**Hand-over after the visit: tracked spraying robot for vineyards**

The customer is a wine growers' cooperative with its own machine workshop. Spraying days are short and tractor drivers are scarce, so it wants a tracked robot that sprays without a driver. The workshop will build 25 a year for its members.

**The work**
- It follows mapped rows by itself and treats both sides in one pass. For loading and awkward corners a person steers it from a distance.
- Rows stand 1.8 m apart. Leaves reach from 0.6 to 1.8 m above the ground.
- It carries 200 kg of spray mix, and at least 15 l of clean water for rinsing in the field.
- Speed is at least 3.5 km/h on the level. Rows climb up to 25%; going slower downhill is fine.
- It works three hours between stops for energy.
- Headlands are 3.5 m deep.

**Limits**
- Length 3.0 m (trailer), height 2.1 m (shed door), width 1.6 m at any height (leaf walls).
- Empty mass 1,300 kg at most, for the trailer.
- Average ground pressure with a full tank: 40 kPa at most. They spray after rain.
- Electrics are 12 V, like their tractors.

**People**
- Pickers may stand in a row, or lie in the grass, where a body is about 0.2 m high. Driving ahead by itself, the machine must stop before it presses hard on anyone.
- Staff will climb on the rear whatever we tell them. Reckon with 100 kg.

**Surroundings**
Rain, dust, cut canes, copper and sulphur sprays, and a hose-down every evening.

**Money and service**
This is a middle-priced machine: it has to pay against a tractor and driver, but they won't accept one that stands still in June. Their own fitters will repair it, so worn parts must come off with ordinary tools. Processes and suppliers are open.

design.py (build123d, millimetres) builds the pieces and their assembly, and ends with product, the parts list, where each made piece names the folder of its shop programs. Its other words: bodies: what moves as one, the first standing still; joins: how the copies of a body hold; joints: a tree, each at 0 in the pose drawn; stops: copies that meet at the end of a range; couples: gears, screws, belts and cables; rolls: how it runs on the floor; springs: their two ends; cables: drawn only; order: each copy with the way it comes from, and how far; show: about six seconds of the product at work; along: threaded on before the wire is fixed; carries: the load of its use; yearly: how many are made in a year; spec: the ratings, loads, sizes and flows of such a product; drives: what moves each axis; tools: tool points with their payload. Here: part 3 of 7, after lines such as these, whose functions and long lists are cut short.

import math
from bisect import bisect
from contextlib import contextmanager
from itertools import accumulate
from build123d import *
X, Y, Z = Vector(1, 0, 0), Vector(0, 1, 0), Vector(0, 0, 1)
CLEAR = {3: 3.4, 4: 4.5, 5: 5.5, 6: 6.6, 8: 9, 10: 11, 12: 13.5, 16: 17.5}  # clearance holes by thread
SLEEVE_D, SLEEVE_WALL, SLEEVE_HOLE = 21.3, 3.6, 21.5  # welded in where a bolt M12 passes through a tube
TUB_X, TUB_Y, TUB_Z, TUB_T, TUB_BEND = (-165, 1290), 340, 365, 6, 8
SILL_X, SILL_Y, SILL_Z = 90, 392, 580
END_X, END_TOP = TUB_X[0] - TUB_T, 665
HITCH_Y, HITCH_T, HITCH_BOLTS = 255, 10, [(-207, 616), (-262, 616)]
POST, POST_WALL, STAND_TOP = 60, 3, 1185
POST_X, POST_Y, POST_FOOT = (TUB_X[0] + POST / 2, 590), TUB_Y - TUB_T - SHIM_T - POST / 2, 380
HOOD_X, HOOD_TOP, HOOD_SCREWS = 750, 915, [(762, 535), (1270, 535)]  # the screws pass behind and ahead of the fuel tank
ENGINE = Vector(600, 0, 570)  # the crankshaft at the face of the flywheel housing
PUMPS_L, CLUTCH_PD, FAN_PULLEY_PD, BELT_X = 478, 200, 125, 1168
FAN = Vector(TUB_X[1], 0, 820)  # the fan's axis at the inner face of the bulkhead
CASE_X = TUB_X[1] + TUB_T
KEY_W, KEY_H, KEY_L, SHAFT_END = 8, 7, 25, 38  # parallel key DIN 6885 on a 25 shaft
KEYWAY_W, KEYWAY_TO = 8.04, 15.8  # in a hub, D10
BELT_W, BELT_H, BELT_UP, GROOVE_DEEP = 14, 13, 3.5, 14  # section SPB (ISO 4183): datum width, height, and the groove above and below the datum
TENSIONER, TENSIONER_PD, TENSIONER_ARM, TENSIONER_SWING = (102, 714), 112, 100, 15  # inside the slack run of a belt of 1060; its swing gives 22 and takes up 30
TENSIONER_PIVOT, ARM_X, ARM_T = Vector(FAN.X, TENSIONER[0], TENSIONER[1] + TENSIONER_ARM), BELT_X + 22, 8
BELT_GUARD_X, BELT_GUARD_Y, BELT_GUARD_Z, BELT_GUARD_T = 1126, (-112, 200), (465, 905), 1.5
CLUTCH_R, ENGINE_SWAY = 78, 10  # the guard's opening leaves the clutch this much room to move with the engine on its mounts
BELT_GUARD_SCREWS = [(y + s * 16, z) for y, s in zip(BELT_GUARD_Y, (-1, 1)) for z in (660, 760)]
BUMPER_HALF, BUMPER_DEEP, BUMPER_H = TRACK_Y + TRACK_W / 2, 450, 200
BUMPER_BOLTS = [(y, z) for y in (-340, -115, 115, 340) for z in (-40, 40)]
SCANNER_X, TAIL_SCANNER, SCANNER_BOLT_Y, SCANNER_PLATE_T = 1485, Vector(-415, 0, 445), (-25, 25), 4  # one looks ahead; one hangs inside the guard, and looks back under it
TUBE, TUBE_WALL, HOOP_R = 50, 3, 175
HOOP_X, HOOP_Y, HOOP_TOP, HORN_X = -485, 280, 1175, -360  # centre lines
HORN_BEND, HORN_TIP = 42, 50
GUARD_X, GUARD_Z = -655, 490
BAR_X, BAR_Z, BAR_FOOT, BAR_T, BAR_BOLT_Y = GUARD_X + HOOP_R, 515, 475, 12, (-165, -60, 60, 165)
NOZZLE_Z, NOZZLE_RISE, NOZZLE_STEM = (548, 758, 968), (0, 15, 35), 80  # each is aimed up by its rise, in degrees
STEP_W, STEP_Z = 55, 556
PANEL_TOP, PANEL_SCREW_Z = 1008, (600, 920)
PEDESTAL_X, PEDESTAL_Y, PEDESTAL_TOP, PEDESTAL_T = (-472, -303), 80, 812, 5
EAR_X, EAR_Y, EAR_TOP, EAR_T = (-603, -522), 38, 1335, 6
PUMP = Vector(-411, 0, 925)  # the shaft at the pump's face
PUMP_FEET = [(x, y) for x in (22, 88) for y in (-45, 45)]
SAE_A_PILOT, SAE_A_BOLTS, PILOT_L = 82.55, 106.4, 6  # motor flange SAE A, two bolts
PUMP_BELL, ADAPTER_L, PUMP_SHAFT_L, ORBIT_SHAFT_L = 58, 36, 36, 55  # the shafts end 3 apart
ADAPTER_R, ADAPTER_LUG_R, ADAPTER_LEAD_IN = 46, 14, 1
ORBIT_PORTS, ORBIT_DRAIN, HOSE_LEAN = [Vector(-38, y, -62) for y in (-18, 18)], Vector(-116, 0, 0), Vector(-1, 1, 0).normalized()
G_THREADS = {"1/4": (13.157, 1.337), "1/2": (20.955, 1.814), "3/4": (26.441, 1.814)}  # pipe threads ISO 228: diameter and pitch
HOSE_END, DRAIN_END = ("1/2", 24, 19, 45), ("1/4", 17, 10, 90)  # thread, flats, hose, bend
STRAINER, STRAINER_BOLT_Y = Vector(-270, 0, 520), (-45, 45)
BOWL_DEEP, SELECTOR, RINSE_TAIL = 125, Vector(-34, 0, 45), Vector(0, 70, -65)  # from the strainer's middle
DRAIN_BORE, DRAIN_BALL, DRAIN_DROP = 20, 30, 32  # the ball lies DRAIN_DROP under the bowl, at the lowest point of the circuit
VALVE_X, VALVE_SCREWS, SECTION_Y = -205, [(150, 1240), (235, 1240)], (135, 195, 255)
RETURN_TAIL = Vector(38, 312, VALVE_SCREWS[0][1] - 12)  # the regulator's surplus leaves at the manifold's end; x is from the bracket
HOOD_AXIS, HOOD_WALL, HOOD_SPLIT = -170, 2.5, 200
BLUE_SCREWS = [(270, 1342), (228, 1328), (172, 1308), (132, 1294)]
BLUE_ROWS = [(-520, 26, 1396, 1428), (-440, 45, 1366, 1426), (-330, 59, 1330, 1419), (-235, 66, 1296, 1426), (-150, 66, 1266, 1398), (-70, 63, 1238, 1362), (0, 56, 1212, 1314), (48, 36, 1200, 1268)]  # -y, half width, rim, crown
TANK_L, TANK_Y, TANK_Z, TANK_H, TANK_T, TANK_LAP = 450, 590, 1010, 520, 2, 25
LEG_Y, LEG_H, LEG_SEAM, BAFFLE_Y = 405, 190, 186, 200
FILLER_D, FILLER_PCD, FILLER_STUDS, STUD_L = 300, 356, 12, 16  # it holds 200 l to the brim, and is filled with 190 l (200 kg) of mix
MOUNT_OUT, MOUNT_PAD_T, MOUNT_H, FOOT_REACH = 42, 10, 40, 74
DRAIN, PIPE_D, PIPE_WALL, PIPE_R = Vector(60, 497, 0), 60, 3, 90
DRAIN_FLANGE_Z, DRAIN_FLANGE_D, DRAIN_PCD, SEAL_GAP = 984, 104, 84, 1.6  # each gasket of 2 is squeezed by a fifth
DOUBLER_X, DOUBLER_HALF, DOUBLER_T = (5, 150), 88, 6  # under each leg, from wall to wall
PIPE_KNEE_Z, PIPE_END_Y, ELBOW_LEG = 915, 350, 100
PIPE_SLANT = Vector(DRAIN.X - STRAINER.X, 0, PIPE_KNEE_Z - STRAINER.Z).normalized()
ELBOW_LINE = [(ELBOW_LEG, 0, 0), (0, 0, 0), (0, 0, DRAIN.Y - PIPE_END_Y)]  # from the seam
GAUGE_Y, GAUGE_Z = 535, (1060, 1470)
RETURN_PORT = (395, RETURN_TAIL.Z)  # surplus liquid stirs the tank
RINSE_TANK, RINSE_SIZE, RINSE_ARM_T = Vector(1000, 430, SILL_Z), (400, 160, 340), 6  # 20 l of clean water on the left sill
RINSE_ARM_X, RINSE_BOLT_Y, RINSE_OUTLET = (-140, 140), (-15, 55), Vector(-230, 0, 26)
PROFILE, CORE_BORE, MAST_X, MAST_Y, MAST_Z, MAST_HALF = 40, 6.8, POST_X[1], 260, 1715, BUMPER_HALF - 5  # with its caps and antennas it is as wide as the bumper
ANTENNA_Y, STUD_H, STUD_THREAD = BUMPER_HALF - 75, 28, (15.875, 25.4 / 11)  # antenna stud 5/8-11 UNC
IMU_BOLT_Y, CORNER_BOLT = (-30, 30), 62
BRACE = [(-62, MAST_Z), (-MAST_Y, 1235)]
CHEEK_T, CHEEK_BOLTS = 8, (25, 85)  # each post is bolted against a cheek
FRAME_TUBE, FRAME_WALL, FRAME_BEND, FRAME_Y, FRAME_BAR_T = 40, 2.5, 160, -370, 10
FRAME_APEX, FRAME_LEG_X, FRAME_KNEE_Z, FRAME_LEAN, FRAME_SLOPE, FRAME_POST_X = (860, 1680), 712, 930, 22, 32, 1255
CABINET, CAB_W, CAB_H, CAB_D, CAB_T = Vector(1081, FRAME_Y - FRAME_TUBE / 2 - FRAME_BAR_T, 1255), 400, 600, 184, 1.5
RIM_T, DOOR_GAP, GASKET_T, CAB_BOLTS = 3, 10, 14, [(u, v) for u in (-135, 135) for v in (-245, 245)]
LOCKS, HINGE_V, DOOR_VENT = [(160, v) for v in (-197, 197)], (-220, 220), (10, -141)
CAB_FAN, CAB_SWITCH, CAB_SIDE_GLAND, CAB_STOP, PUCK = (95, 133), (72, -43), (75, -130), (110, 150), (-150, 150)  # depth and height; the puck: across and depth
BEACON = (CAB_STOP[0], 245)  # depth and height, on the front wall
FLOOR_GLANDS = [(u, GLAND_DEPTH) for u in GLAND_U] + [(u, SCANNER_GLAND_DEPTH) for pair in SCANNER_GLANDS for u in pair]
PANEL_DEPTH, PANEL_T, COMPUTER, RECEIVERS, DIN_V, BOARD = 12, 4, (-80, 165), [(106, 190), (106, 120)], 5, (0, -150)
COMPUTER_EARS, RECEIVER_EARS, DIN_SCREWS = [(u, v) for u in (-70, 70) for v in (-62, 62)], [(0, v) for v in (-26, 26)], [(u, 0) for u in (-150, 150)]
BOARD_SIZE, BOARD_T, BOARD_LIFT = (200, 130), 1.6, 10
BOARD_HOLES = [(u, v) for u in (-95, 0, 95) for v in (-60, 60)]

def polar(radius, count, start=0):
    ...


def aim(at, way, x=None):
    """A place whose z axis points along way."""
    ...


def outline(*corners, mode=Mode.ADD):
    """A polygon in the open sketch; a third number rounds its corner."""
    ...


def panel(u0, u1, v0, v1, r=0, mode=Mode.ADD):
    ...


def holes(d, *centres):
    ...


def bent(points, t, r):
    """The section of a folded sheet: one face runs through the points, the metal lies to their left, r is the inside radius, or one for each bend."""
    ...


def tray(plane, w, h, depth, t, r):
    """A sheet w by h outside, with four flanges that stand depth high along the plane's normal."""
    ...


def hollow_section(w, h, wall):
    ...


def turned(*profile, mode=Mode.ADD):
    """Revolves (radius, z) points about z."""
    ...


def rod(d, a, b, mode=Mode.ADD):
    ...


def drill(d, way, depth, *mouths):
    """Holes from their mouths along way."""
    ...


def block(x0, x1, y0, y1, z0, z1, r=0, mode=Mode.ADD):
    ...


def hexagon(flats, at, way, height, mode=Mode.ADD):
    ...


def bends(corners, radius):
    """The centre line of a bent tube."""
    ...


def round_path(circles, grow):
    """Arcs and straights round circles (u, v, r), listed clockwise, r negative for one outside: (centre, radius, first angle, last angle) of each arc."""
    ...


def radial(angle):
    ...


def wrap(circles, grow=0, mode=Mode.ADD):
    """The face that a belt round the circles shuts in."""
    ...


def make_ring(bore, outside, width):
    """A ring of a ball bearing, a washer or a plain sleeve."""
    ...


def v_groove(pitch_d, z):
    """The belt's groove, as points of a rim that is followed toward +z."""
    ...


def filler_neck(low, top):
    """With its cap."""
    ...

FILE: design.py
def make_fan_belt():
    """A V-belt, drawn in the plane z = 0."""
    arcs, lean = round_path([(0, FAN.Z, FAN_PULLEY_PD / 2), (*TENSIONER, TENSIONER_PD / 2), (0, ENGINE.Z, CLUTCH_PD / 2)], 0), math.tan(math.radians(17))
    section = Face(Wire.make_polygon([(v, s * (BELT_W / 2 + v * lean)) for s, v in ((-1, BELT_UP), (1, BELT_UP), (1, BELT_UP - BELT_H), (-1, BELT_UP - BELT_H))]))
    with BuildPart() as belt:
        for (c, r, a, b), (e, s, f, _) in zip(arcs, arcs[1:] + arcs[:1]):
            first, last = (Plane(c + radial(t) * r, radial(t), radial(t).cross(Z)) * section for t in (a, b))
            add([Solid.revolve(first, abs(math.degrees(a - b)), Axis(c, -Z)), Solid.extrude(last, e + radial(f) * s - c - radial(b) * r)])
    return belt.part


def make_tensioner_base():
    """Holds the arm's torsion spring; x = 0 lies on the bulkhead."""
    front = ARM_X + ARM_T + 0.5 - FAN.X
    with BuildPart() as base:
        rod(60, (front, 0, 0), (0, 0, 0))
        drill(30.1, X, 60, (front, 0, 0))
        drill(12, -X, 24, (0, 0, 0))
    return base.part


def make_tensioner_arm():
    back = ARM_X - FAN.X
    with BuildPart() as arm:
        with BuildSketch(Plane.YZ.offset(back)):
            wrap([(0, 0, 28), (0, -TENSIONER_ARM, 18)])
            holes(CLEAR[10], (0, -TENSIONER_ARM))
        extrude(amount=ARM_T)
        rod(30, (back, 0, 0), (back + ARM_T + 60, 0, 0))
    return arm.part


def make_belt_guard():
    """Stands on the bulkhead round the belt, and straddles the clutch's coil; the hood closes its top."""
    (right, left), (low, high), r = BELT_GUARD_Y, BELT_GUARD_Z, CLUTCH_R + ENGINE_SWAY
    with BuildPart() as guard:
        with BuildSketch(Plane.XY.offset(low)):
            bent([(FAN.X, right - 28), (FAN.X, right + BELT_GUARD_T), (BELT_GUARD_X + BELT_GUARD_T, right + BELT_GUARD_T), (BELT_GUARD_X + BELT_GUARD_T, left - BELT_GUARD_T), (FAN.X, left - BELT_GUARD_T), (FAN.X, left + 28)], BELT_GUARD_T, 2)
        extrude(amount=high - low)
        drill(2 * r, X, BELT_GUARD_T, (BELT_GUARD_X, 0, ENGINE.Z))
        block(BELT_GUARD_X, BELT_GUARD_X + BELT_GUARD_T, -r, r, low, ENGINE.Z, mode=Mode.SUBTRACT)
        drill(CLEAR[6], -X, BELT_GUARD_T, *[(FAN.X, y, z) for y, z in BELT_GUARD_SCREWS])
    return guard.part


def make_tensioner_spindle():
    with BuildPart() as spindle:
        turned((0, -16), (14, -16), (14, -13.2), (10, -13.2), (10, 13.2), (14, 13.2), (14, 22), (0, 22))
        drill(10, -Z, 24, (0, 0, 22))
    return spindle.part


def make_tensioner_wheel():
    with BuildPart() as wheel:
        turned((10.05, -13), (TENSIONER_PD / 2 + BELT_UP, -13), *v_groove(TENSIONER_PD, 0), (TENSIONER_PD / 2 + BELT_UP, 13), (10.05, 13))
    return wheel.part


def make_scanner():
    with BuildPart() as scanner:
        turned((0, 0), (44, 0), (44, 22), (41, 24), (41, 58), (44, 60), (44, 72, 5), (0, 72))
        drill(6, Z, 14, *[(0, y, 0) for y in SCANNER_BOLT_Y])
    return scanner.part


def make_safety_edge():
    """A foam bumper with a switch strip in it, on an aluminium rail."""
    half = BUMPER_H / 2
    with BuildPart() as edge:
        with BuildSketch(Plane.XZ):
            outline((0, -half), (BUMPER_DEEP, -half, 20), (BUMPER_DEEP, half, 60), (0, half))
        extrude(amount=BUMPER_HALF, both=True)
        drill(8, X, 16, *[(0, y, z) for y, z in BUMPER_BOLTS])
    return edge.part


# Pump frame

HOOP_LINE = [(0, -HOOP_Y, GUARD_Z + TUBE / 2), (0, -HOOP_Y, HOOP_TOP), (0, HOOP_Y, HOOP_TOP), (0, HOOP_Y, GUARD_Z + TUBE / 2)]
GUARD_LINE = [(HORN_X + TUBE / 2, -HOOP_Y, 0), (GUARD_X, -HOOP_Y, 0), (GUARD_X, HOOP_Y, 0), (HORN_X + TUBE / 2, HOOP_Y, 0)]
HORN_LEG = HOOP_R * math.tan(math.radians(HORN_BEND / 2))
HORN_KNEE = Vector(0, 0, HOOP_TOP - HOOP_R + 20 + HORN_LEG)
HORN_LINE = [(0, 0, GUARD_Z + TUBE / 2), HORN_KNEE, HORN_KNEE + Z.rotate(Axis.X, -HORN_BEND) * (HORN_LEG + HORN_TIP)]


def square_tube(corners, radius, size, wall):
    a, b = Vector(corners[0]), Vector(corners[1])
    with BuildSketch(Plane(a, x_dir=Y, z_dir=b - a)) as section:
        hollow_section(size, size, wall)
    sweep(section.sketch, path=bends(corners, radius))


def make_hoop():
    with BuildPart() as hoop:
        square_tube(HOOP_LINE, HOOP_R, TUBE, TUBE_WALL)
        drill(SLEEVE_HOLE, X, TUBE, *[(-TUBE / 2, s * HOOP_Y, z) for s in (-1, 1) for z in NOZZLE_Z])
        drill(10, X, 10, (-TUBE / 2, -90, HOOP_TOP + 8))  # vent for the zinc bath
    return hoop.part


def make_guard():
    with BuildPart() as guard:
        square_tube(GUARD_LINE, HOOP_R, TUBE, TUBE_WALL)  # the posts stand on it, without a mitre
        drill(14, Z, TUBE, *[(x, s * HOOP_Y, -TUBE / 2) for x in (BAR_X + 9, HORN_X) for s in (-1, 1)])  # the zinc runs out of the posts here
    return guard.part


def make_horn():
    with BuildPart() as horn:
        square_tube(HORN_LINE, HOOP_R, TUBE, TUBE_WALL)
    return horn.part


def make_frame_cross_tube():
    with BuildPart() as tube:
        with BuildSketch(Plane.XZ):
            hollow_section(TUBE, TUBE, TUBE_WALL)
        extrude(amount=HOOP_Y - TUBE / 2, both=True)
        drill(10, Z, 10, *[(0, s * (HOOP_Y - TUBE), -TUBE / 2) for s in (-1, 1)])  # vents
    return tube.part


def make_hose_bar():
    with BuildPart() as bar:
        with BuildSketch(Plane.XZ):
            hollow_section(TUBE, TUBE, TUBE_WALL)
        extrude(amount=HOOP_Y - TUBE + 5, both=True)
        drill(SLEEVE_HOLE, X, TUBE, *[(-TUBE / 2, y, 0) for y in BAR_BOLT_Y])
    return bar.part


def make_pedestal_bar():
    with BuildPart() as bar:
        with BuildSketch(Plane.YZ):
            panel(TUBE / 2 - HOOP_Y, HOOP_Y - TUBE / 2, BAR_FOOT, BAR_Z + TUBE / 2)
            holes(12, *[(y, BAR_Z) for y in BAR_BOLT_Y])
        extrude(amount=BAR_T)
    return bar.part


def make_pedestal_cheek():
    low, high = BAR_Z + TUBE / 2, PEDESTAL_TOP - PEDESTAL_T
    with BuildPart() as cheek:
        with BuildSketch(Plane.XZ):
            outline((-532, low), (HORN_X + TUBE / 2, low), (PEDESTAL_X[1], high - 20), (PEDESTAL_X[1], high), (PEDESTAL_X[0], high), (PEDESTAL_X[0], high - 20))
            with Locations((-476, 636)):
                SlotOverall(78, 50, rotation=90, mode=Mode.SUBTRACT)
        extrude(amount=PEDESTAL_T / 2, both=True)
    return cheek.part


def make_pedestal_top():
    with BuildPart() as top:
        with BuildSketch(Plane.XY.offset(PEDESTAL_TOP)):
            panel(*PEDESTAL_X, -PEDESTAL_Y - 4, PEDESTAL_Y + 4, 4)
            holes(CLEAR[10], *[(PUMP.X + x, y) for x, y in PUMP_FEET])
        extrude(amount=-PEDESTAL_T)
    return top.part


def make_pedestal_strap():
    with BuildPart() as strap:
        with BuildSketch(Plane.XZ):
            panel(-505, -365, 552, 594, 3)
        extrude(amount=3, both=True)
    return strap.part


def make_link_ear():
    face, top = HOOP_X - TUBE / 2, EAR_TOP - EAR_T
    with BuildPart() as ear:
        with BuildSketch(Plane.XZ):
            outline((face, HOOP_TOP - 24), (face, HOOP_TOP + 25), (EAR_X[1], top - 24), (EAR_X[1], top), (EAR_X[0], top), (EAR_X[0], top - 24), (-556, HOOP_TOP - 24, 10))
        extrude(amount=EAR_T / 2, both=True)
    return ear.part


def make_ear_cap():
    with BuildPart() as cap:
        with BuildSketch(Plane.XY.offset(EAR_TOP)):
            panel(*EAR_X, -EAR_Y, EAR_Y, 2)
        extrude(amount=-EAR_T)
    return cap.part


def make_hitch_arm():
    """It laps the horn's inner side."""
    x = HORN_X - TUBE / 2 + 9
    with BuildPart() as arm:
        with BuildSketch(Plane.XZ):
            outline((x, 565, 4), (-180, 590, 20), (-180, 640, 12), (-245, 684, 12), (x, 695, 4))
            holes(CLEAR[16], *HITCH_BOLTS)
        extrude(amount=HITCH_T / 2, both=True)
    return arm.part


def make_step():
    """A rest for a wash hose, on the left leg; y = 0 lies on the leg."""
    with BuildPart() as step:
        with BuildSketch(Plane.XZ):
            bent([(-578, 628), (-552, STEP_Z), (HOOP_X + TUBE / 2 - 6, STEP_Z)], 4, 5)
        extrude(amount=-STEP_W)
    return step.part


def make_side_panel():
    """Closes the gap between hoop and horn; y = 0 is its outer face, as on the left side."""
    half = (HORN_X - HOOP_X - TUBE) / 2
    with BuildPart() as sheet:
        with BuildSketch(Plane.YZ):
            bent([(0, GUARD_Z + TUBE / 2 + 2), (0, PANEL_TOP), (-34, PANEL_TOP)], 2, 2)
        extrude(amount=half - 1, both=True)
    return sheet.part


def make_panel_tab():
    with BuildPart() as tab:
        with BuildSketch(Plane.XZ):
            Rectangle(HORN_X - HOOP_X - TUBE, 30)
            holes(7, (0, 0))
        extrude(amount=3, both=True)
    return tab.part


def make_nozzle(reach=19):
    """A hollow-cone nozzle on a swivel body with a drip stop; it sprays along +x."""
    with BuildPart() as nozzle:
        rod(12, (0, 0, 12 - NOZZLE_STEM), (0, 0, 0))  # a stem through the hoop, with a hose tail
        rod(7, (0, 0, -NOZZLE_STEM), (0, 0, 0))
        hexagon(19, (0, 0, 0), Z, 7)
        rod(18, (0, 0, 7), (0, 0, 30))
        rod(12, (-17, 0, 19), (reach - 12, 0, 19))
        hexagon(17, (reach - 12, 0, 19), X, 12)
        drill(5, Z, NOZZLE_STEM + 21, (0, 0, -NOZZLE_STEM))
        drill(2, -X, reach, (reach, 0, 19))
    return nozzle.part


def make_long_nozzle():
    """Its lance passes under the step and ends beyond it."""
    return make_nozzle(TUBE / 2 + STEP_W + 15)


def make_cable_tie():
    with BuildPart() as tie:
        with BuildSketch(Plane.XZ):
            outline((-26.5, 26.5, 7.5), (26.5, 26.5, 7.5), (26.5, -46, 12), (-26.5, -46, 12))
            outline((-25, 25, 6), (25, 25, 6), (25, -44.5, 10.5), (-25, -44.5, 10.5), mode=Mode.SUBTRACT)
        extrude(amount=3.5, both=True)
        block(-10, 0, -5, 5, 25.5, 31)
    return tie.part


def keyed_shaft(a, b, key, long):
    rod(25, (a, 0, 0), (b, 0, 0))
    block(key, key + long, -KEY_W / 2, KEY_W / 2, 0, 15.5)


def oval_flange():
    """SAE A, in the open sketch."""
    outline((-80, 0, 12), (0, -54, 40), (80, 0, 12), (0, 54, 40))


def make_liquid_pump():
    """Three diaphragms round a crankcase, with a ring main at one side and a bell for the motor at the other."""
    low = PEDESTAL_TOP - PUMP.Z
    with BuildPart() as pump:
        rod(SAE_A_PILOT - 0.06, (-PUMP_BELL - PILOT_L, 0, 0), (0, 0, 0))
        with BuildSketch(Plane.YZ.offset(-PUMP_BELL)) as lugs:
            oval_flange()
        extrude(lugs.sketch, amount=26)
        add(Solid.make_cone(65, 46, PUMP_BELL - 20, Plane((0, 0, 0), z_dir=-X)))
        rod(140, (0, 0, 0), (118, 0, 0))
        for y, z in polar(1, 3, 90):
            way = Vector(0, y, z)
            rod(84, X * 68, X * 68 + way * 95)
            rod(104, X * 68 + way * 88, X * 68 + way * 122)
            rod(30, X * 68 + way * 105, X * 132 + way * 100)
        add(aim((132, 0, 0), X) * Solid.make_torus(100, 14))
        block(8, 102, -58, 58, low, low + 22)
        block(20, 90, -30, 30, low + 10, -50)
        drill(50, -X, PUMP_BELL + PILOT_L, (0, 0, 0))
        drill(25.1, X, 90, (0, 0, 0))
        drill(50.2, X, 40.2, (39.9, 0, 0))
        drill(12, X, 26, *[(-PUMP_BELL, y, z) for y, z in polar(SAE_A_BOLTS / 2, 2)])
        drill(10, Z, 20, *[(x, y, low) for x, y in PUMP_FEET])
    return pump.part

def make_pump_crank():
    with BuildPart() as crank:
        keyed_shaft(-PUMP_SHAFT_L, 89.5, 2 - PUMP_SHAFT_L, KEY_L)
        rod(50, (40, 0, 0), (80, 0, 0))
    return crank.part


def make_pump_adapter():
    """Flange SAE A at both ends. Its lugs bear the motor's ears under the bolts."""
    with BuildPart() as adapter:
        with BuildSketch():
            wrap([c for s in (-1, 1) for c in ((s * SAE_A_BOLTS / 2, 0, ADAPTER_LUG_R), (0, 0, ADAPTER_R))])
            holes(SAE_A_PILOT, (0, 0))
        extrude(amount=ADAPTER_L)
        chamfer([face.inner_wires()[0].edge() for face in adapter.faces().filter_by(Plane.XY)], ADAPTER_LEAD_IN)
        drill(CLEAR[12], Z, ADAPTER_L, *[(x, y, 0) for x, y in polar(SAE_A_BOLTS / 2, 2)])
    return adapter.part


def make_pump_coupling():
    long = PUMP_BELL + ADAPTER_L - PILOT_L - 1
    with BuildPart() as sleeve:
        turned((12.515, 0), (21.5, 0), (22.5, 1), (22.5, long - 1), (21.5, long), (12.515, long))
        block(0, KEYWAY_TO, -KEYWAY_W / 2, KEYWAY_W / 2, 0, long, mode=Mode.SUBTRACT)
    return sleeve.part


def make_orbit_motor():
    """x = 0 is the flange's face; the ports look down."""
    with BuildPart() as motor:
        rod(SAE_A_PILOT - 0.06, (0, 0, 0), (PILOT_L, 0, 0))
        with BuildSketch(Plane.YZ):
            oval_flange()
            holes(CLEAR[12], *polar(SAE_A_BOLTS / 2, 2))
        extrude(amount=-13)
        rod(80, (-68, 0, 0), (-10, 0, 0))
        for a, b in ((-76, -68), (-100, -77), (-116, -101)):  # port plate, gear set, end cover
            rod(84, (a, 0, 0), (b, 0, 0))
        rod(81, (-110, 0, 0), (-60, 0, 0))
        block(-60, -16, -34, 34, -62, 0, 4)
        drill(G_THREADS[HOSE_END[0]][0], Z, 15, *ORBIT_PORTS)
        for y, z in polar(31, 4, 45):
            hexagon(12, (-116, y, z), -X, 6)
        drill(G_THREADS[DRAIN_END[0]][0], X, 15, ORBIT_DRAIN)
        drill(25.1, -X, 86, (PILOT_L, 0, 0))
        drill(36.2, -X, 40.2, (-9.9, 0, 0))
    return motor.part


def make_orbit_shaft():
    with BuildPart() as shaft:
        keyed_shaft(-79.5, ORBIT_SHAFT_L, ORBIT_SHAFT_L - 37, 32)
        rod(36, (-50, 0, 0), (-10, 0, 0))
    return shaft.part


def hose_end_line(thread, flats, hose, bend):
    """From the port's face; the elbow turns toward +x."""
    knee = Z * (26 + hose + 4)
    return [Vector(), knee, knee + Z.rotate(Axis.Y, bend) * (3.5 * hose + 10)]


def make_hose_end(thread, flats, hose, bend):
    """An adapter, and an elbow on a swivel nut with the ferrule that is crimped on the hose."""
    line = hose_end_line(thread, flats, hose, bend)
    with BuildPart() as end:
        rod(G_THREADS[thread][0], (0, 0, -12), (0, 0, 0))
        hexagon(flats, (0, 0, 0), Z, 9)
        rod(flats - 4, (0, 0, 9), (0, 0, 12))
        hexagon(flats, (0, 0, 12), Z, 14)
        with BuildSketch():
            Circle(0.35 * hose)
        sweep(path=bends(line, hose))
        rod(hose + 5, line[2], line[2] + (line[1] - line[2]).normalized() * (2 * hose + 4))
    return end.part


def make_strainer():
    """Two inlets from the tank and one for rinse water, a change-over valve, and a bowl with a screen."""
    wall = END_X - STRAINER.X
    with BuildPart() as strainer:
        turned((0, -BOWL_DEEP), (40, -BOWL_DEEP, 10), (50, -40), (54, -40), (54, SELECTOR.Z, 10), (0, SELECTOR.Z))
        rod(PIPE_D, (0, -135, 0), (0, 135, 0))
        rod(36, (0, 0, 40), (0, 0, 95))
        rod(19, RINSE_TAIL, (RINSE_TAIL.X, RINSE_TAIL.Y, 0))
        block(30, wall, -14, 14, 10, 80)
        block(wall - 10, wall, -60, 60, 52, 88)
        drill(CLEAR[6], -X, 10, *[(wall, y, 70) for y in STRAINER_BOLT_Y])
        drill(PIPE_D - 10, Y, 270, (0, -135, 0))
        drill(30, -Z, 95, (0, 0, 95))
        drill(DRAIN_BORE, Z, BOWL_DEEP, (0, 0, -BOWL_DEEP))
        drill(G_THREADS["3/4"][0], Z, 16, (0, 0, -BOWL_DEEP))
        drill(10.2, -Z, 10, SELECTOR)
        drill(14.2, -Z, 6.2, SELECTOR - Z * 9.9)
    return strainer.part


def make_selector():
    """The change-over valve's lever: tank, shut, rinse."""
    with BuildPart() as lever:
        turned((0, -16), (7, -16), (7, -10), (5, -10), (5, 1), (9, 1), (9, 22, 2), (0, 22))
        block(0, 55, -5, 5, 10, 21, 3)
    return lever.part


def make_drain_valve():
    """z = 0 is the ball's centre; a hose on its tail leads what is left into a can."""
    with BuildPart() as valve:
        turned((0, -58), (12, -58), (13, -50), (12, -50), (12, -24), (21, -24, 4), (21, DRAIN_DROP - 10), (0, DRAIN_DROP - 10))
        hexagon(34, (0, 0, DRAIN_DROP), -Z, 10)
        rod(G_THREADS["3/4"][0], (0, 0, DRAIN_DROP), (0, 0, DRAIN_DROP + 14))
        rod(18, (0, 0, 0), (0, -52, 0))
        Sphere(DRAIN_BALL / 2 + 0.1, mode=Mode.SUBTRACT)
        drill(DRAIN_BORE, Z, 120, (0, 0, -60))
        drill(10.2, -Y, 52, (0, 0, 0))
    return valve.part


def make_drain_lever():
    """Shut; it opens upward, so that the hand stays above the outflow."""
    with BuildPart() as lever:
        Sphere(DRAIN_BALL / 2)
        rod(10, (0, 0, 0), (0, -56, 0))
        drill(DRAIN_BORE, X, DRAIN_BALL, (-DRAIN_BALL / 2, 0, 0))
        block(-70, 10, -64, -54, -9, 9, 3)
    return lever.part


def make_suction_hose():
    return make_ring(PIPE_D, PIPE_D + 10, PIPE_END_Y + 45 - 85)


def make_hose_clamp():
    with BuildPart() as clamp:
        add(make_ring(PIPE_D + 10, PIPE_D + 13, 20))
        block(-14, 14, PIPE_D / 2 + 6, PIPE_D / 2 + 18, 2, 18, 3)
    return clamp.part


# Spray valves and their hood


def make_valve_bracket():
    with BuildPart() as bracket:
        with BuildSketch(Plane.XZ.offset(-292)):
            bent([(VALVE_X, 1362), (VALVE_X, STAND_TOP), (TUB_X[0] + POST - 8, STAND_TOP)], 5, 6)
        extrude(amount=184)
        with BuildSketch(Plane.YZ.offset(VALVE_X)):
            outline((108, STAND_TOP + 40), (118, 1308), (292, 1362), (108, 1362))
            with Locations(*BLUE_SCREWS):
                Circle(2.5)
            with Locations(*VALVE_SCREWS):
                Circle(CLEAR[8] / 2)
            with Locations((192, 1246), (200, 1280)):
                SlotOverall(22, 14, rotation=90)
        extrude(amount=5, mode=Mode.SUBTRACT)
    return bracket.part


def make_spray_valves():
    """Pressure regulator, flow meter and two section valves on one manifold, with a gauge; x = 0 lies on the bracket."""
    z = VALVE_SCREWS[0][1]
    with BuildPart() as valves:
        block(0, 18, 125, 260, z - 18, z + 18, 3)
        rod(44, (38, 20, z - 12), (38, 300, z - 12))
        for y, top in zip(SECTION_Y, (1300, 1325, 1345)):
            block(14, 60, y - 25, y + 25, z, top, 8)
        for y in SECTION_Y[1:]:
            rod(16, (38, y, z - 12), (88, y, z - 12))
        rod(20, RETURN_TAIL - Y * 20, RETURN_TAIL)
        rod(14, (30, 290, z - 12), (30, 318, 1290))
        rod(56, (8, 322, 1296), (40, 322, 1296))  # gauge
        drill(8, X, 14, *[(0, y, z) for y, z in VALVE_SCREWS])
    return valves.part


def hood_body(wall):
    """A loft of arches along y, open below; with wall, the room inside."""
    arches = []
    for k, (u, half, rim, crown) in enumerate(BLUE_ROWS):
        y = -u + 2 * wall * ((k == len(BLUE_ROWS) - 1) - (k == 0))
        w, low, top = half - 1.1 * wall, rim - 3 * wall, crown - 1.3 * wall
        points = [Vector(w * a, y, low + (top - low) * b) for a, b in ((-1, 0), (-0.92, 0.48), (-0.6, 0.86), (0, 1), (0.6, 0.86), (0.92, 0.48), (1, 0))]
        arches.append(Wire([Edge.make_spline(points, parameters=list(range(7))), Edge.make_line(points[-1], points[0])]))
    return Solid.make_loft(arches)


def blue_hood(y0, y1):
    """The part of the hood between y0 and y1, with a boss for each screw."""
    face, screws = VALVE_X - HOOD_AXIS, [(y, z) for y, z in BLUE_SCREWS if y0 < y < y1]
    with BuildPart() as room:
        add(hood_body(HOOD_WALL))
        drill(18, -X, 50, *[(face, y, z) for y, z in screws])
    with BuildPart() as hood:
        add(hood_body(0))
        add(room.part, mode=Mode.SUBTRACT)
        block(-100, 100, y0, y1, STAND_TOP, TANK_Z + TANK_H, mode=Mode.INTERSECT)
        drill(CLEAR[5], -X, 50, *[(face, y, z) for y, z in screws])
        drill(11, -X, 50, *[(face - 8, y, z) for y, z in screws])
    return hood.part


def make_blue_hood_left():
    return blue_hood(HOOD_SPLIT + 0.2, TANK_Y)


def make_blue_hood_right():
    return blue_hood(-TANK_Y, HOOD_SPLIT - 0.2)


# Tank: z = 0 is the bottom of its legs


def make_tank_belly():
    half = TANK_Y - TANK_T
    with BuildPart() as belly:
        with BuildSketch(Plane.YZ.offset(2 * TANK_T)):
            bent([(-half, 0), (-LEG_Y, 0), (-LEG_Y, LEG_H), (LEG_Y, LEG_H), (LEG_Y, 0), (half, 0)], TANK_T, TANK_T)
        extrude(amount=TANK_L - 4 * TANK_T)
        drill(PIPE_D - 2 * PIPE_WALL, Z, TANK_T, *[(DRAIN.X, s * DRAIN.Y, 0) for s in (-1, 1)])
    return belly.part


def make_tank_end():
    half, top = TANK_Y - 2 * TANK_T, TANK_H - TANK_T
    with BuildPart() as end:
        with BuildSketch(Plane.YZ):
            outline((-half, 0), (-LEG_Y, 0, 4), (-LEG_Y, LEG_H, 2), (LEG_Y, LEG_H, 2), (LEG_Y, 0, 4), (half, 0), (half, top), (-half, top))
        extrude(amount=TANK_T)
    return end.part


def rear_sheet(y0, y1, z0, z1):
    """The tank's rear is pieced from three sheets, with a seam across each leg. It has holes for the level gauge and the return."""
    with BuildPart() as sheet:
        add(make_tank_end())
        drill(20, X, TANK_T, *[(0, GAUGE_Y, z - TANK_Z) for z in GAUGE_Z])
        drill(16, X, TANK_T, (0, RETURN_PORT[0], RETURN_PORT[1] - TANK_Z))
        block(0, TANK_T, y0, y1, z0, z1, mode=Mode.INTERSECT)
    return sheet.part


def make_tank_rear():
    return rear_sheet(-TANK_Y, TANK_Y, LEG_SEAM, TANK_H)


def make_right_leg_end():
    return rear_sheet(-TANK_Y, 0, 0, LEG_SEAM)


def make_left_leg_end():
    return rear_sheet(0, TANK_Y, 0, LEG_SEAM)


def make_tank_side():
    """x = 0 is its middle, y = 0 its outer face."""
    half = TANK_L / 2
    with BuildPart() as side:
        with BuildSketch():
            bent([(-half, TANK_LAP), (-half, 0), (half, 0), (half, TANK_LAP)], TANK_T, TANK_T)
        extrude(amount=TANK_H - 2 * TANK_T)
    return side.part


def make_tank_top():
    """Its corners are drawn as they leave the brake; they are then welded shut."""
    with BuildPart() as top:
        tray(Plane((0, 0, 0), X, -Z), TANK_L + 2 * TANK_T, 2 * (TANK_Y + TANK_T), TANK_LAP, TANK_T, TANK_T)
        drill(FILLER_D + 12, -Z, TANK_T, (0, 0, 0))
    return top.part


def make_filler_flange():
    """Under the top; it keeps the gasket's seat flat."""
    with BuildPart() as ring:
        with BuildSketch():
            Circle(FILLER_PCD / 2 + 12)
            holes(FILLER_D + 24, (0, 0))
        extrude(amount=-5)
    return ring.part


def make_filler_gasket():
    with BuildPart() as gasket:
        with BuildSketch():
            Circle(FILLER_PCD / 2 + 10)
            holes(FILLER_D + 14, (0, 0))
            holes(7, *polar(FILLER_PCD / 2, FILLER_STUDS))
        extrude(amount=2)
    return gasket.part


def make_baffle():
    """Its cut corners let the liquid through."""
    x0, x1, z0, z1 = 2 * TANK_T, TANK_L - 2 * TANK_T, LEG_H + TANK_T, TANK_H - 50
    with BuildPart() as baffle:
        with BuildSketch(Plane.XZ):
            outline((x0 + 50, z0), (x1 - 50, z0), (x1, z0 + 50), (x1, z1), (x0, z1), (x0, z0 + 50))
            holes(90, *[(x, z0 + 130) for x in (130, TANK_L - 130)])
        extrude(amount=TANK_T / 2, both=True)
    return baffle.part


def make_bracket_pad():
    with BuildPart() as pad:
        with BuildSketch(Plane.YZ):
            panel(-42, 42, 0, 185, 5)
        extrude(amount=3)
    return pad.part


def make_tank_foot():
    """x = 0 lies on its pad, z = 0 on the rubber mount."""
    with BuildPart() as foot:
        with BuildSketch():
            outline((0, -38), (FOOT_REACH, -38, 4), (FOOT_REACH, 38, 4), (0, 38))
            holes(CLEAR[10], (MOUNT_OUT - 1, 0))
        extrude(amount=4)
    return foot.part


def make_tank_gusset():
    with BuildPart() as gusset:
        with BuildSketch(Plane.XZ):
            outline((0, 4), (FOOT_REACH - 4, 4), (FOOT_REACH - 4, 22, 4), (16, 150, 4), (0, 150))
        extrude(amount=2, both=True)
    return gusset.part


def make_mount_pad():
    with BuildPart() as pad:
        with BuildSketch():
            RectangleRounded(60, 48, 6)
            holes(10, (0, 0))
        extrude(amount=MOUNT_PAD_T)
    return pad.part


def make_drain_stub():
    return make_ring(PIPE_D - 2 * PIPE_WALL, PIPE_D, TANK_Z - DRAIN_FLANGE_Z - 8)


def make_drain_doubler():
    """Carries the pipe's weight and sway to the leg's walls. The stub is welded into it first, and it is then welded on all round."""
    with BuildPart() as doubler:
        with BuildSketch():
            panel(*DOUBLER_X, -DOUBLER_HALF, DOUBLER_HALF, 10)
            holes(PIPE_D + 0.2, (DRAIN.X, 0))
        extrude(amount=-DOUBLER_T)
    return doubler.part


def make_return_stub():
    return make_ring(16, 20, 25)


def drain_flange(bolt, thick):
    with BuildPart() as plate:
        with BuildSketch():
            Circle(DRAIN_FLANGE_D / 2)
            holes(PIPE_D - 2 * PIPE_WALL, (0, 0))
            holes(bolt, *polar(DRAIN_PCD / 2, 3))
        extrude(amount=thick)
    return plate.part


def make_drain_flange():
    return drain_flange(6, 8)


def make_pipe_flange():
    return drain_flange(CLEAR[6], 6)


def make_drain_gasket():
    return drain_flange(CLEAR[6], 2)


def pipe_line(side):
    y = side * DRAIN.Y
    return [(DRAIN.X, y, DRAIN_FLANGE_Z - SEAL_GAP - 6), (DRAIN.X, y, PIPE_KNEE_Z), STRAINER + Y * y + PIPE_SLANT * ELBOW_LEG]


def bent_pipe(line):
    with BuildPart() as pipe:
        with BuildSketch(Plane(line[0], z_dir=Vector(line[1]) - Vector(line[0]))):
            Circle(PIPE_D / 2)
            holes(PIPE_D - 2 * PIPE_WALL, (0, 0))
        sweep(path=bends(line, PIPE_R))
    return pipe.part


def make_right_pipe():
    return bent_pipe(pipe_line(-1))


def make_left_pipe():
    return bent_pipe(pipe_line(1))


def make_pipe_elbow():
    return bent_pipe(ELBOW_LINE)


def make_filler_ring():
    """With a basket that hangs in the tank."""
    r = FILLER_D / 2
    with BuildPart() as ring:
        turned((r, 16), (r + 14, 16), (r + 16, 6), (r + 38, 5), (r + 38, 0), (r + 5, 0), (r + 5, -12), (r - 30, -200), (0, -200), (0, -197), (r - 33, -197), (r, -10))
        drill(CLEAR[5], Z, 8, *[(x, y, 0) for x, y in polar(FILLER_PCD / 2, FILLER_STUDS)])
        drill(12, Z, 8, *[(x, y, 5) for x, y in polar(FILLER_PCD / 2, FILLER_STUDS)])
        for k in range(4):
            add(Rot(0, 0, 45 * k) * Solid.make_box(2 * r, 30, 120, Plane((-r, -15, -170))), mode=Mode.SUBTRACT)
    return ring.part


def make_filler_lid():
    r = FILLER_D / 2
    with BuildPart() as lid:
        turned((0, 0), (r, 0), (r, 16), (r + 24, 16), (r + 24, 27, 4), (35, 31), (35, 36, 2), (0, 36))
    return lid.part


def make_level_gauge():
    """A sight tube between two elbows; x = 0 lies on the tank."""
    with BuildPart() as gauge:
        rod(30, (-62, 0, GAUGE_Z[0]), (-62, 0, GAUGE_Z[1]))
        for z in GAUGE_Z:
            block(-80, -42, -18, 18, z - 18, z + 18, 6)
            rod(24, (-45, 0, z), (0, 0, z))
            hexagon(30, (0, 0, z), -X, 10)
            rod(19.8, (0, 0, z), (2, 0, z))
    return gauge.part


def make_rinse_arm():
    with BuildPart() as arm:
        with BuildSketch():
            panel(-25, 25, 4 - RINSE_SIZE[1] / 2, RINSE_SIZE[1] / 2 - 6, 6)
            holes(CLEAR[8], *[(0, y) for y in RINSE_BOLT_Y])
        extrude(amount=RINSE_ARM_T)
    return arm.part


def make_rinse_tank():
    """z = 0 is the underside of its arms."""
    (w, d, h), low = RINSE_SIZE, RINSE_ARM_T
    with BuildPart() as tank:
        block(-w / 2, w / 2, -d / 2, d / 2, low, low + h, 15)
        filler_neck(low + h - 10, low + h + 40)
        rod(19, RINSE_OUTLET, (0, RINSE_OUTLET.Y, RINSE_OUTLET.Z))
        rod(20, (0, 0, 50), (0, d / 2 + 35, 50))  # a push tap to wash hands at
        rod(14, (0, d / 2 + 24, 50), (0, d / 2 + 24, 22))
        drill(8, Z, 14, *[(x, y, low) for x in RINSE_ARM_X for y in RINSE_BOLT_Y])
    return tank.part


# Mast

SLOT = [(20, -4), (16, -4), (16, -9.5), (13.5, -9.5), (8, -4), (8, 4), (13.5, 9.5), (16, 9.5), (16, 4), (20, 4), (20, 18), (18, 20)]
PROFILE_SECTION = [p for a, b in ((1, 0), (0, 1), (-1, 0), (0, -1)) for p in [(a * u - b * v, b * u + a * v) for u, v in SLOT]]  # 40 x 40, slot 8
MAST_L, MAST_TAP = MAST_Z - PROFILE / 2 - STAND_TOP, 30


def make_mast_rail():
    with BuildPart() as rail:
        with BuildSketch(Plane.XZ):
            outline(*PROFILE_SECTION)
            holes(CORE_BORE, (0, 0))
        extrude(amount=MAST_HALF, both=True)
        drill(CLEAR[8], Z, PROFILE, *[(0, s * y, -PROFILE / 2) for s in (-1, 1) for y in (MAST_Y, ANTENNA_Y)])
        drill(CLEAR[6], Z, PROFILE, *[(0, y, -PROFILE / 2) for y in IMU_BOLT_Y])
        drill(CLEAR[6], X, PROFILE, *[(-PROFILE / 2, y, 0) for y in (MAST_Y - CORNER_BOLT, -MAST_Y - CORNER_BOLT, BRACE[0][0])])
    return rail.part


def make_mast_post():
    with BuildPart() as post:
        with BuildSketch():
            outline(*PROFILE_SECTION)
            holes(CORE_BORE, (0, 0))
        extrude(amount=MAST_L)
        drill(8, -Z, MAST_TAP, (0, 0, MAST_L))
        drill(CLEAR[6], X, PROFILE, (-PROFILE / 2, 0, MAST_Z - CORNER_BOLT - STAND_TOP), (-PROFILE / 2, 0, BRACE[1][1] - STAND_TOP))
        drill(CLEAR[8], Y, PROFILE, *[(0, -PROFILE / 2, z) for z in CHEEK_BOLTS])
    return post.part


def make_mast_cheek():
    with BuildPart() as cheek:
        with BuildSketch(Plane.XZ):
            outline((-19, 0), (23, 0), (23, CHEEK_BOLTS[1] + 20, 8), (-19, CHEEK_BOLTS[1] + 20, 8))
            holes(CLEAR[8], *[(0, z) for z in CHEEK_BOLTS])
        extrude(amount=CHEEK_T / 2, both=True)
    return cheek.part


def make_corner_plate():
    far = CORNER_BOLT + 18
    with BuildPart() as plate:
        with BuildSketch(Plane.YZ):
            outline((18, 18, 4), (-far, 18, 4), (-far, -18, 4), (-18, -far - 8, 4), (18, -far - 8, 4))
            holes(CLEAR[6], (-CORNER_BOLT, 0), (0, -CORNER_BOLT))
        extrude(amount=4)
    return plate.part


def make_mast_brace():
    a, b = (Vector(*p) for p in BRACE)
    with BuildPart() as brace:
        with BuildSketch(Plane.YZ):
            with Locations(Location((a + b) / 2, math.degrees(math.atan2((a - b).Y, (a - b).X)))):
                RectangleRounded((a - b).length + 26, 56, 20)
            holes(CLEAR[6], *BRACE)
            holes(10, *[a + (b - a) * (k / 13) for k in range(1, 13)])  # for cable ties
        extrude(amount=-4)
    return brace.part


def make_rail_cap():
    with BuildPart() as cap:
        with BuildSketch():
            RectangleRounded(PROFILE, PROFILE, 3)
        extrude(amount=5)
        rod(CORE_BORE + 0.04, (0, 0, -14), (0, 0, 0))  # a ribbed pin, drawn as its ribs are crushed
        block(16.2, 20, -3.9, 3.9, -6, 0)  # a tongue in the slot
    return cap.part


def make_rail_tie():
    """Round the rail and the aerial leads ahead of it."""
    with BuildPart() as tie:
        with BuildSketch(Plane.XZ):
            for grow, mode in ((1.3, Mode.ADD), (0, Mode.SUBTRACT)):
                a, b = PROFILE / 2 + grow, PROFILE / 2 + 15 + grow
                outline((-a, a, 2 + grow), (a, a, 2 + grow), (b, -8, 6), (b, 3 - b, 6 + grow), (a - 4, 3 - b, 6), (-a, -a, 2 + grow), mode=mode)
        extrude(amount=2.4, both=True)
        block(-6, 2, -3.5, 3.5, PROFILE / 2 + 0.5, PROFILE / 2 + 6)
    return tie.part


def make_antenna_stud():
    r = STUD_THREAD[0] / 2
    with BuildPart() as stud:
        turned((0, 0), (19, 0), (20, 1), (20, STUD_H - 1), (19, STUD_H), (6.2, STUD_H), (6.2, STUD_H + 5), (r, STUD_H + 5), (r, STUD_H + 16.5), (r - 1.5, STUD_H + 18), (0, STUD_H + 18))
        drill(8, Z, 22, (0, 0, 0))
    return stud.part


def make_antenna():
    with BuildPart() as antenna:
        with BuildSketch(Plane.XZ):
            with BuildLine():
                Polyline((0, 64), (0, 0), (27, 0), (30, 10), (72, 30), (75, 32), (75, 37), (69, 40))
                ThreePointArc((69, 40), (38, 58), (0, 64))
            make_face()
        revolve(axis=Axis.Z)
        rod(14, (40, 0, 18), (40, 0, -16))  # TNC socket
        drill(STUD_THREAD[0], Z, 21, (0, 0, 0))
    return antenna.part


def make_inertial_unit():
    with BuildPart() as unit:
        block(-36, 36, -52, 52, 0, 48, 6)
        block(-38, 38, -54, 54, 30, 34, 1.5)
        for x in (-14, 14):
            rod(13, (x, 50, 26), (x, 78, 26))
        drill(6, Z, 16, *[(0, y, 0) for y in IMU_BOLT_Y])
    return unit.part


# Cabinet frame: its tubes lie in the plane y = 0

FRAME_TOP_X = FRAME_LEG_X + (CABINET.Z + CAB_BOLTS[-1][1] + 20 - FRAME_KNEE_Z) * math.tan(math.radians(FRAME_LEAN))
FRAME_FOOT_Z = SILL_Z + TUB_T
FRAME_LEG_LINE = [(FRAME_LEG_X, 0, FRAME_FOOT_Z), (FRAME_LEG_X, 0, FRAME_KNEE_Z), (FRAME_TOP_X, 0, CABINET.Z + CAB_BOLTS[-1][1] + 20)]
ROOF_RISE = math.tan(math.radians(FRAME_SLOPE))
ROOF_RUNS = (FRAME_APEX[0] - POST_X[1] - FRAME_TUBE / 2, FRAME_POST_X - FRAME_TUBE / 2 - FRAME_APEX[0])
FRAME_POST_TOPS = (MAST_Z - PROFILE / 2 - 8, CABINET.Z + CAB_H / 2 - 20)


def make_frame_foot():
    """Shuts the tube's end and spreads its load on the sill."""
    with BuildPart() as foot:
        with BuildSketch():
            RectangleRounded(FRAME_TUBE + 24, FRAME_TUBE + 4, 4)
        extrude(amount=TUB_T)
    return foot.part


def frame_post(top):
    with BuildPart() as post:
        with BuildSketch():
            hollow_section(FRAME_TUBE, FRAME_TUBE, FRAME_WALL)
        extrude(amount=top - FRAME_FOOT_Z)
    return post.part


def make_tall_frame_post():
    return frame_post(FRAME_POST_TOPS[0])


def make_short_frame_post():
    return frame_post(FRAME_POST_TOPS[1])


def rafter(run):
    """Along x from the apex; both ends are mitred upright."""
    long, lean = run / math.cos(math.radians(FRAME_SLOPE)), FRAME_TUBE * ROOF_RISE
    with BuildPart() as tube:
        with BuildSketch(Plane.YZ.offset(-FRAME_TUBE)):
            hollow_section(FRAME_TUBE, FRAME_TUBE, FRAME_WALL)
        extrude(amount=long + 2 * FRAME_TUBE)
        with BuildSketch(Plane.XZ):
            outline((lean, -FRAME_TUBE), (long + lean, -FRAME_TUBE), (long - lean, FRAME_TUBE), (-lean, FRAME_TUBE))
        extrude(amount=FRAME_TUBE, both=True, mode=Mode.INTERSECT)
        drill(6, Z, 6, (long / 2, 0, -FRAME_TUBE / 2))  # vent
    return tube.part


def make_short_rafter():
    return rafter(ROOF_RUNS[0])


def make_long_rafter():
    return rafter(ROOF_RUNS[1])


def make_frame_leg():
    with BuildPart() as leg:
        square_tube(FRAME_LEG_LINE, FRAME_BEND, FRAME_TUBE, FRAME_WALL)
    return leg.part


def make_frame_tie():
    """Ties the short post to the bulkhead."""
    with BuildPart() as tie:
        with BuildSketch(Plane.XZ):
            panel(FRAME_POST_X - 14, CASE_X, HOOD_TOP - 100, HOOD_TOP - 40, 4)
        extrude(amount=FRAME_BAR_T)
    return tie.part


def frame_bar(v):
    start = FRAME_LEG_X + (CABINET.Z + v - FRAME_KNEE_Z) * math.tan(math.radians(FRAME_LEAN)) - 25
    with BuildPart() as bar:
        with BuildSketch(Plane.XZ):
            panel(start - CABINET.X, FRAME_POST_X + 15 - CABINET.X, -20, 20, 4)
            holes(8, *[(u, 0) for u, w in CAB_BOLTS if w == v])
        extrude(amount=FRAME_BAR_T)
    return bar.part


def make_lower_frame_bar():
    return frame_bar(CAB_BOLTS[0][1])


def make_upper_frame_bar():
    return frame_bar(CAB_BOLTS[-1][1])


# Cabinet: the origin is the middle of its back, the door lies toward -y

DOOR_DEPTH, DOOR_SWING, LOCK_REACH = CAB_D + RIM_T + DOOR_GAP, 202, RIM_T + DOOR_GAP + CAB_T
DIN_UNITS = {"Fuse block": (62, 70, 60), "Contactor": (45, 76, 85), "Safety relay": (45, 100, 115), "Remote receiver": (23, 100, 115), "Converter": (40, 90, 100), "Ethernet switch": (30, 100, 85)}  # width, height, depth
DIN_ROW = ["Fuse block", "Contactor", "Contactor", "Safety relay", "Remote receiver", "Converter", "Ethernet switch"]
FUSES, FIRST, SECOND, RELAY, REMOTE, CONVERTER, SWITCH = range(len(DIN_ROW))
DIN_EDGES, END_CLIP_W = list(accumulate([-145, *[DIN_UNITS[name][0] for name in DIN_ROW]])), 8
DIN_U = [(a + b) / 2 for a, b in zip(DIN_EDGES, DIN_EDGES[1:])]


def make_cabinet_body():
    """Its corners are drawn as they leave the brake; they are then welded shut."""
    with BuildPart() as body:
        tray(Plane.XZ, CAB_W, CAB_H, CAB_D, CAB_T, CAB_T)
        drill(CLEAR[8], -Y, CAB_T, *[(u, 0, v) for u, v in CAB_BOLTS])
        for d, (depth, v) in ((60, CAB_FAN), (12.2, CAB_SWITCH), (20.2, CAB_SIDE_GLAND), *[(CLEAR[4], (CAB_FAN[0] + a, CAB_FAN[1] + a)) for a in (-30, 30)]):
            drill(d, X, CAB_T, (-CAB_W / 2, -depth, v))
        drill(22.3, -X, CAB_T, *[(CAB_W / 2, -depth, v) for depth, v in (CAB_STOP, BEACON)])
        drill(20.2, Z, CAB_T, *[(u, -depth, -CAB_H / 2) for u, depth in FLOOR_GLANDS])
        drill(12.2, -Z, CAB_T, (PUCK[0], -PUCK[1], CAB_H / 2))
    return body.part


def make_cabinet_rim():
    with BuildPart() as rim:
        with BuildSketch(Plane.XZ):
            RectangleRounded(CAB_W, CAB_H, 3)
            RectangleRounded(CAB_W - 44, CAB_H - 44, 6, mode=Mode.SUBTRACT)
            for u, v in LOCKS:  # keepers
                panel(u - 9, CAB_W / 2 - 10, v - 36, v - 15, 4)
        extrude(amount=RIM_T)
    return rim.part


def make_door_gasket():
    """Drawn free; the shut door squeezes it by 29%."""
    with BuildPart() as gasket:
        with BuildSketch(Plane.XZ):
            RectangleRounded(CAB_W - 10, CAB_H - 10, 8)
            RectangleRounded(CAB_W - 40, CAB_H - 40, 6, mode=Mode.SUBTRACT)
        extrude(amount=GASKET_T)
    return gasket.part


def make_cabinet_door():
    """y = 0 is its outer face."""
    u, v = DOOR_VENT
    with BuildPart() as door:
        tray(Plane((0, 0, 0), X, Y), CAB_W, CAB_H, DOOR_GAP, CAB_T, CAB_T)
        drill(20.2, Y, CAB_T, *[(a, 0, b) for a, b in LOCKS])
        drill(60, Y, CAB_T, (u, 0, v))
        drill(CLEAR[4], Y, CAB_T, *[(u + a, 0, v + a) for a in (-30, 30)])
    return door.part


def make_lock_body():
    """A quarter-turn lock; z points out of the door."""
    with BuildPart() as body:
        turned((6.1, -14), (10, -14), (10, 0), (14, 0), (14, 3), (12, 5), (9.1, 5), (9.1, 0), (6.1, 0))
    return body.part


def make_lock_insert():
    with BuildPart() as insert:
        turned((0, -LOCK_REACH), (6, -LOCK_REACH), (6, 0.1), (9, 0.1), (9, 5), (0, 5))
        block(-3.5, 3.5, -3.5, 3.5, 1, 5, mode=Mode.SUBTRACT)
        block(-4, 4, -4, 4, -LOCK_REACH - 3, 0)
    return insert.part


def make_lock_tongue():
    """It reaches behind a keeper of the rim; its wings draw the door onto the gasket."""
    with BuildPart() as tongue:
        with BuildSketch(Plane.XY.offset(-LOCK_REACH)):
            outline((-8, -8, 4), (12, -8), (12, 8), (-8, 8, 4))
            Rectangle(8, 8, mode=Mode.SUBTRACT)
        extrude(amount=-3)
        with BuildSketch(Plane((12, 0, -LOCK_REACH), Y, X)):
            bent([(13, -5), (3, 0), (-3, 0), (-13, -5)], 3, 1)
        extrude(amount=18)
    return tongue.part


def make_vent(deep):
    """A louvred filter, with or without a fan behind it; z points out of the cabinet."""
    with BuildPart() as vent:
        block(-38, 38, -38, 38, 0, 12, 3)
        rod(59, (0, 0, -deep), (0, 0, 0))
        for y in range(-24, 25, 8):
            block(-27, 27, y - 2, y + 2, 8, 12, mode=Mode.SUBTRACT)
        drill(4, Z, 9, (-30, -30, 0), (30, 30, 0))
    return vent.part


def make_gland():
    with BuildPart() as gland:
        rod(20, (0, 0, -9), (0, 0, 0))
        hexagon(25, (0, 0, 0), Z, 6)
        turned((0, 6), (10.6, 6), (10.6, 10), (12.5, 10), (12.5, 27, 6), (0, 27))
        drill(13, Z, 36, (0, 0, -9))
    return gland.part


def make_lock_nut(d, flats):
    with BuildPart() as nut:
        hexagon(flats, (0, 0, 0), Z, 4)
        drill(d, Z, 4, (0, 0, 0))
    return nut.part


def make_mode_switch():
    with BuildPart() as switch:
        turned((0, -30), (6, -30), (6, 0), (10, 0), (10, 6, 2), (0, 6))
        block(-4, 4, -13, 13, 5, 22, 2)
    return switch.part


def make_radio_puck():
    with BuildPart() as puck:
        turned((0, -12), (6, -12), (6, 0), (20, 0), (20, 18, 6), (0, 18))
    return puck.part


def make_beacon():
    """A flashing light with a sounder; z = 0 is its sealing face."""
    with BuildPart() as beacon:
        turned((0, -16), (11, -16), (11, 0), (32.5, 0), (32.5, 14), (31, 14), (29, 52, 14), (0, 52))
    return beacon.part


def about(centre, spots):
    return [(centre[0] + u, centre[1] + v) for u, v in spots]


def make_mounting_plate():
    with BuildPart() as plate:
        with BuildSketch(Plane.XZ):
            RectangleRounded(CAB_W - 60, CAB_H - 66, 6)
            for u, v in LOCKS:
                panel(u - 12, CAB_W, v - 39, v - 12, 4, Mode.SUBTRACT)
            holes(CLEAR[8], *CAB_BOLTS)
            holes(4, *about(COMPUTER, COMPUTER_EARS), *about((0, DIN_V), DIN_SCREWS), *[p for at in RECEIVERS for p in about(at, RECEIVER_EARS)])
            holes(3, *about(BOARD, BOARD_HOLES))
        extrude(amount=PANEL_T)
    return plate.part


def make_plate_spacer():
    return make_ring(CLEAR[8], 18, PANEL_DEPTH - CAB_T)


def make_computer():
    """Fanless; z points away from the mounting plate."""
    with BuildPart() as computer:
        block(-85, 85, -70, 70, 0, 3)
        block(-90, 90, -54, 54, 0, 48, 3)
        for x in range(-80, 81, 16):
            block(x - 2, x + 2, -52, 52, 47, 60)
        drill(CLEAR[4], Z, 3, *[(u, v, 0) for u, v in COMPUTER_EARS])
    return computer.part


def make_receiver():
    with BuildPart() as receiver:
        block(-15, 15, -32, 32, 0, 3)
        block(-36, 36, -20, 20, 0, 28, 3)
        drill(CLEAR[4], Z, 3, *[(u, v, 0) for u, v in RECEIVER_EARS])
    return receiver.part


def make_din_rail():
    """Top-hat rail TS 35 x 7.5 (EN 60715)."""
    with BuildPart() as rail:
        with BuildSketch(Plane.YZ):
            outline((-17.5, 7.5), (-17.5, 6.5), (-13.5, 6.5), (-13.5, 0), (13.5, 0), (13.5, 6.5), (17.5, 6.5), (17.5, 7.5), (12.5, 7.5), (12.5, 1), (-12.5, 1), (-12.5, 7.5))
        extrude(amount=160, both=True)
        drill(CLEAR[4], Z, 1, *[(u, v, 0) for u, v in DIN_SCREWS])
    return rail.part


def make_din_unit(wide, high, deep):
    """A housing that clips on the rail, with a row of terminals above and below."""
    with BuildPart() as unit:
        block(-wide / 2, wide / 2, -high / 2, high / 2, 3, deep - 25)
        block(-wide / 2, wide / 2, -22, 22, deep - 26, deep)
        block(-wide, wide, -17.5, 17.5, 6.5, 7.5, mode=Mode.SUBTRACT)
        block(-wide, wide, -15, 15, 0, 7, mode=Mode.SUBTRACT)
        if wide > END_CLIP_W:
            drill(4, -Z, 4, *[(x, s * (high / 2 - 7), deep - 25) for s in (-1, 1) for x in range(6 - int(wide / 2), int(wide / 2) - 3, 6)])
    return unit.part


def make_end_clip():
    return make_din_unit(END_CLIP_W, 46, 36)


def make_board_spacer():
    with BuildPart() as spacer:
        hexagon(5.5, (0, 0, 0), Z, BOARD_LIFT)
        rod(3, (0, 0, -5), (0, 0, 0))
        drill(3, -Z, 7, (0, 0, BOARD_LIFT))
    return spacer.part


def make_driver_board():
    with BuildPart() as board:
        with BuildSketch():
            Rectangle(*BOARD_SIZE)
            holes(3.2, *BOARD_HOLES)
        extrude(amount=BOARD_T)
    return board.part


# Units as sold

GREASE_NIPPLE_D = 10  # thread, major diameter
GREASE_NIPPLE_DEEP = 5.5  # length of the thread
GREASE_NIPPLE_AF = 11  # hexagon, across flats
GREASE_NIPPLE_BODY = 3  # height of the hexagon
GREASE_NIPPLE_ANGLE = 0  # the head's lean from the thread's axis
GREASE_NIPPLE_Z = 3  # height at which the head's axis leaves the thread's

GREASE_NIPPLE_OUT = 0  # along the head's axis to its foot
GREASE_NIPPLE_HEAD = 6.5  # diameter of the head's bead, which the coupler grips
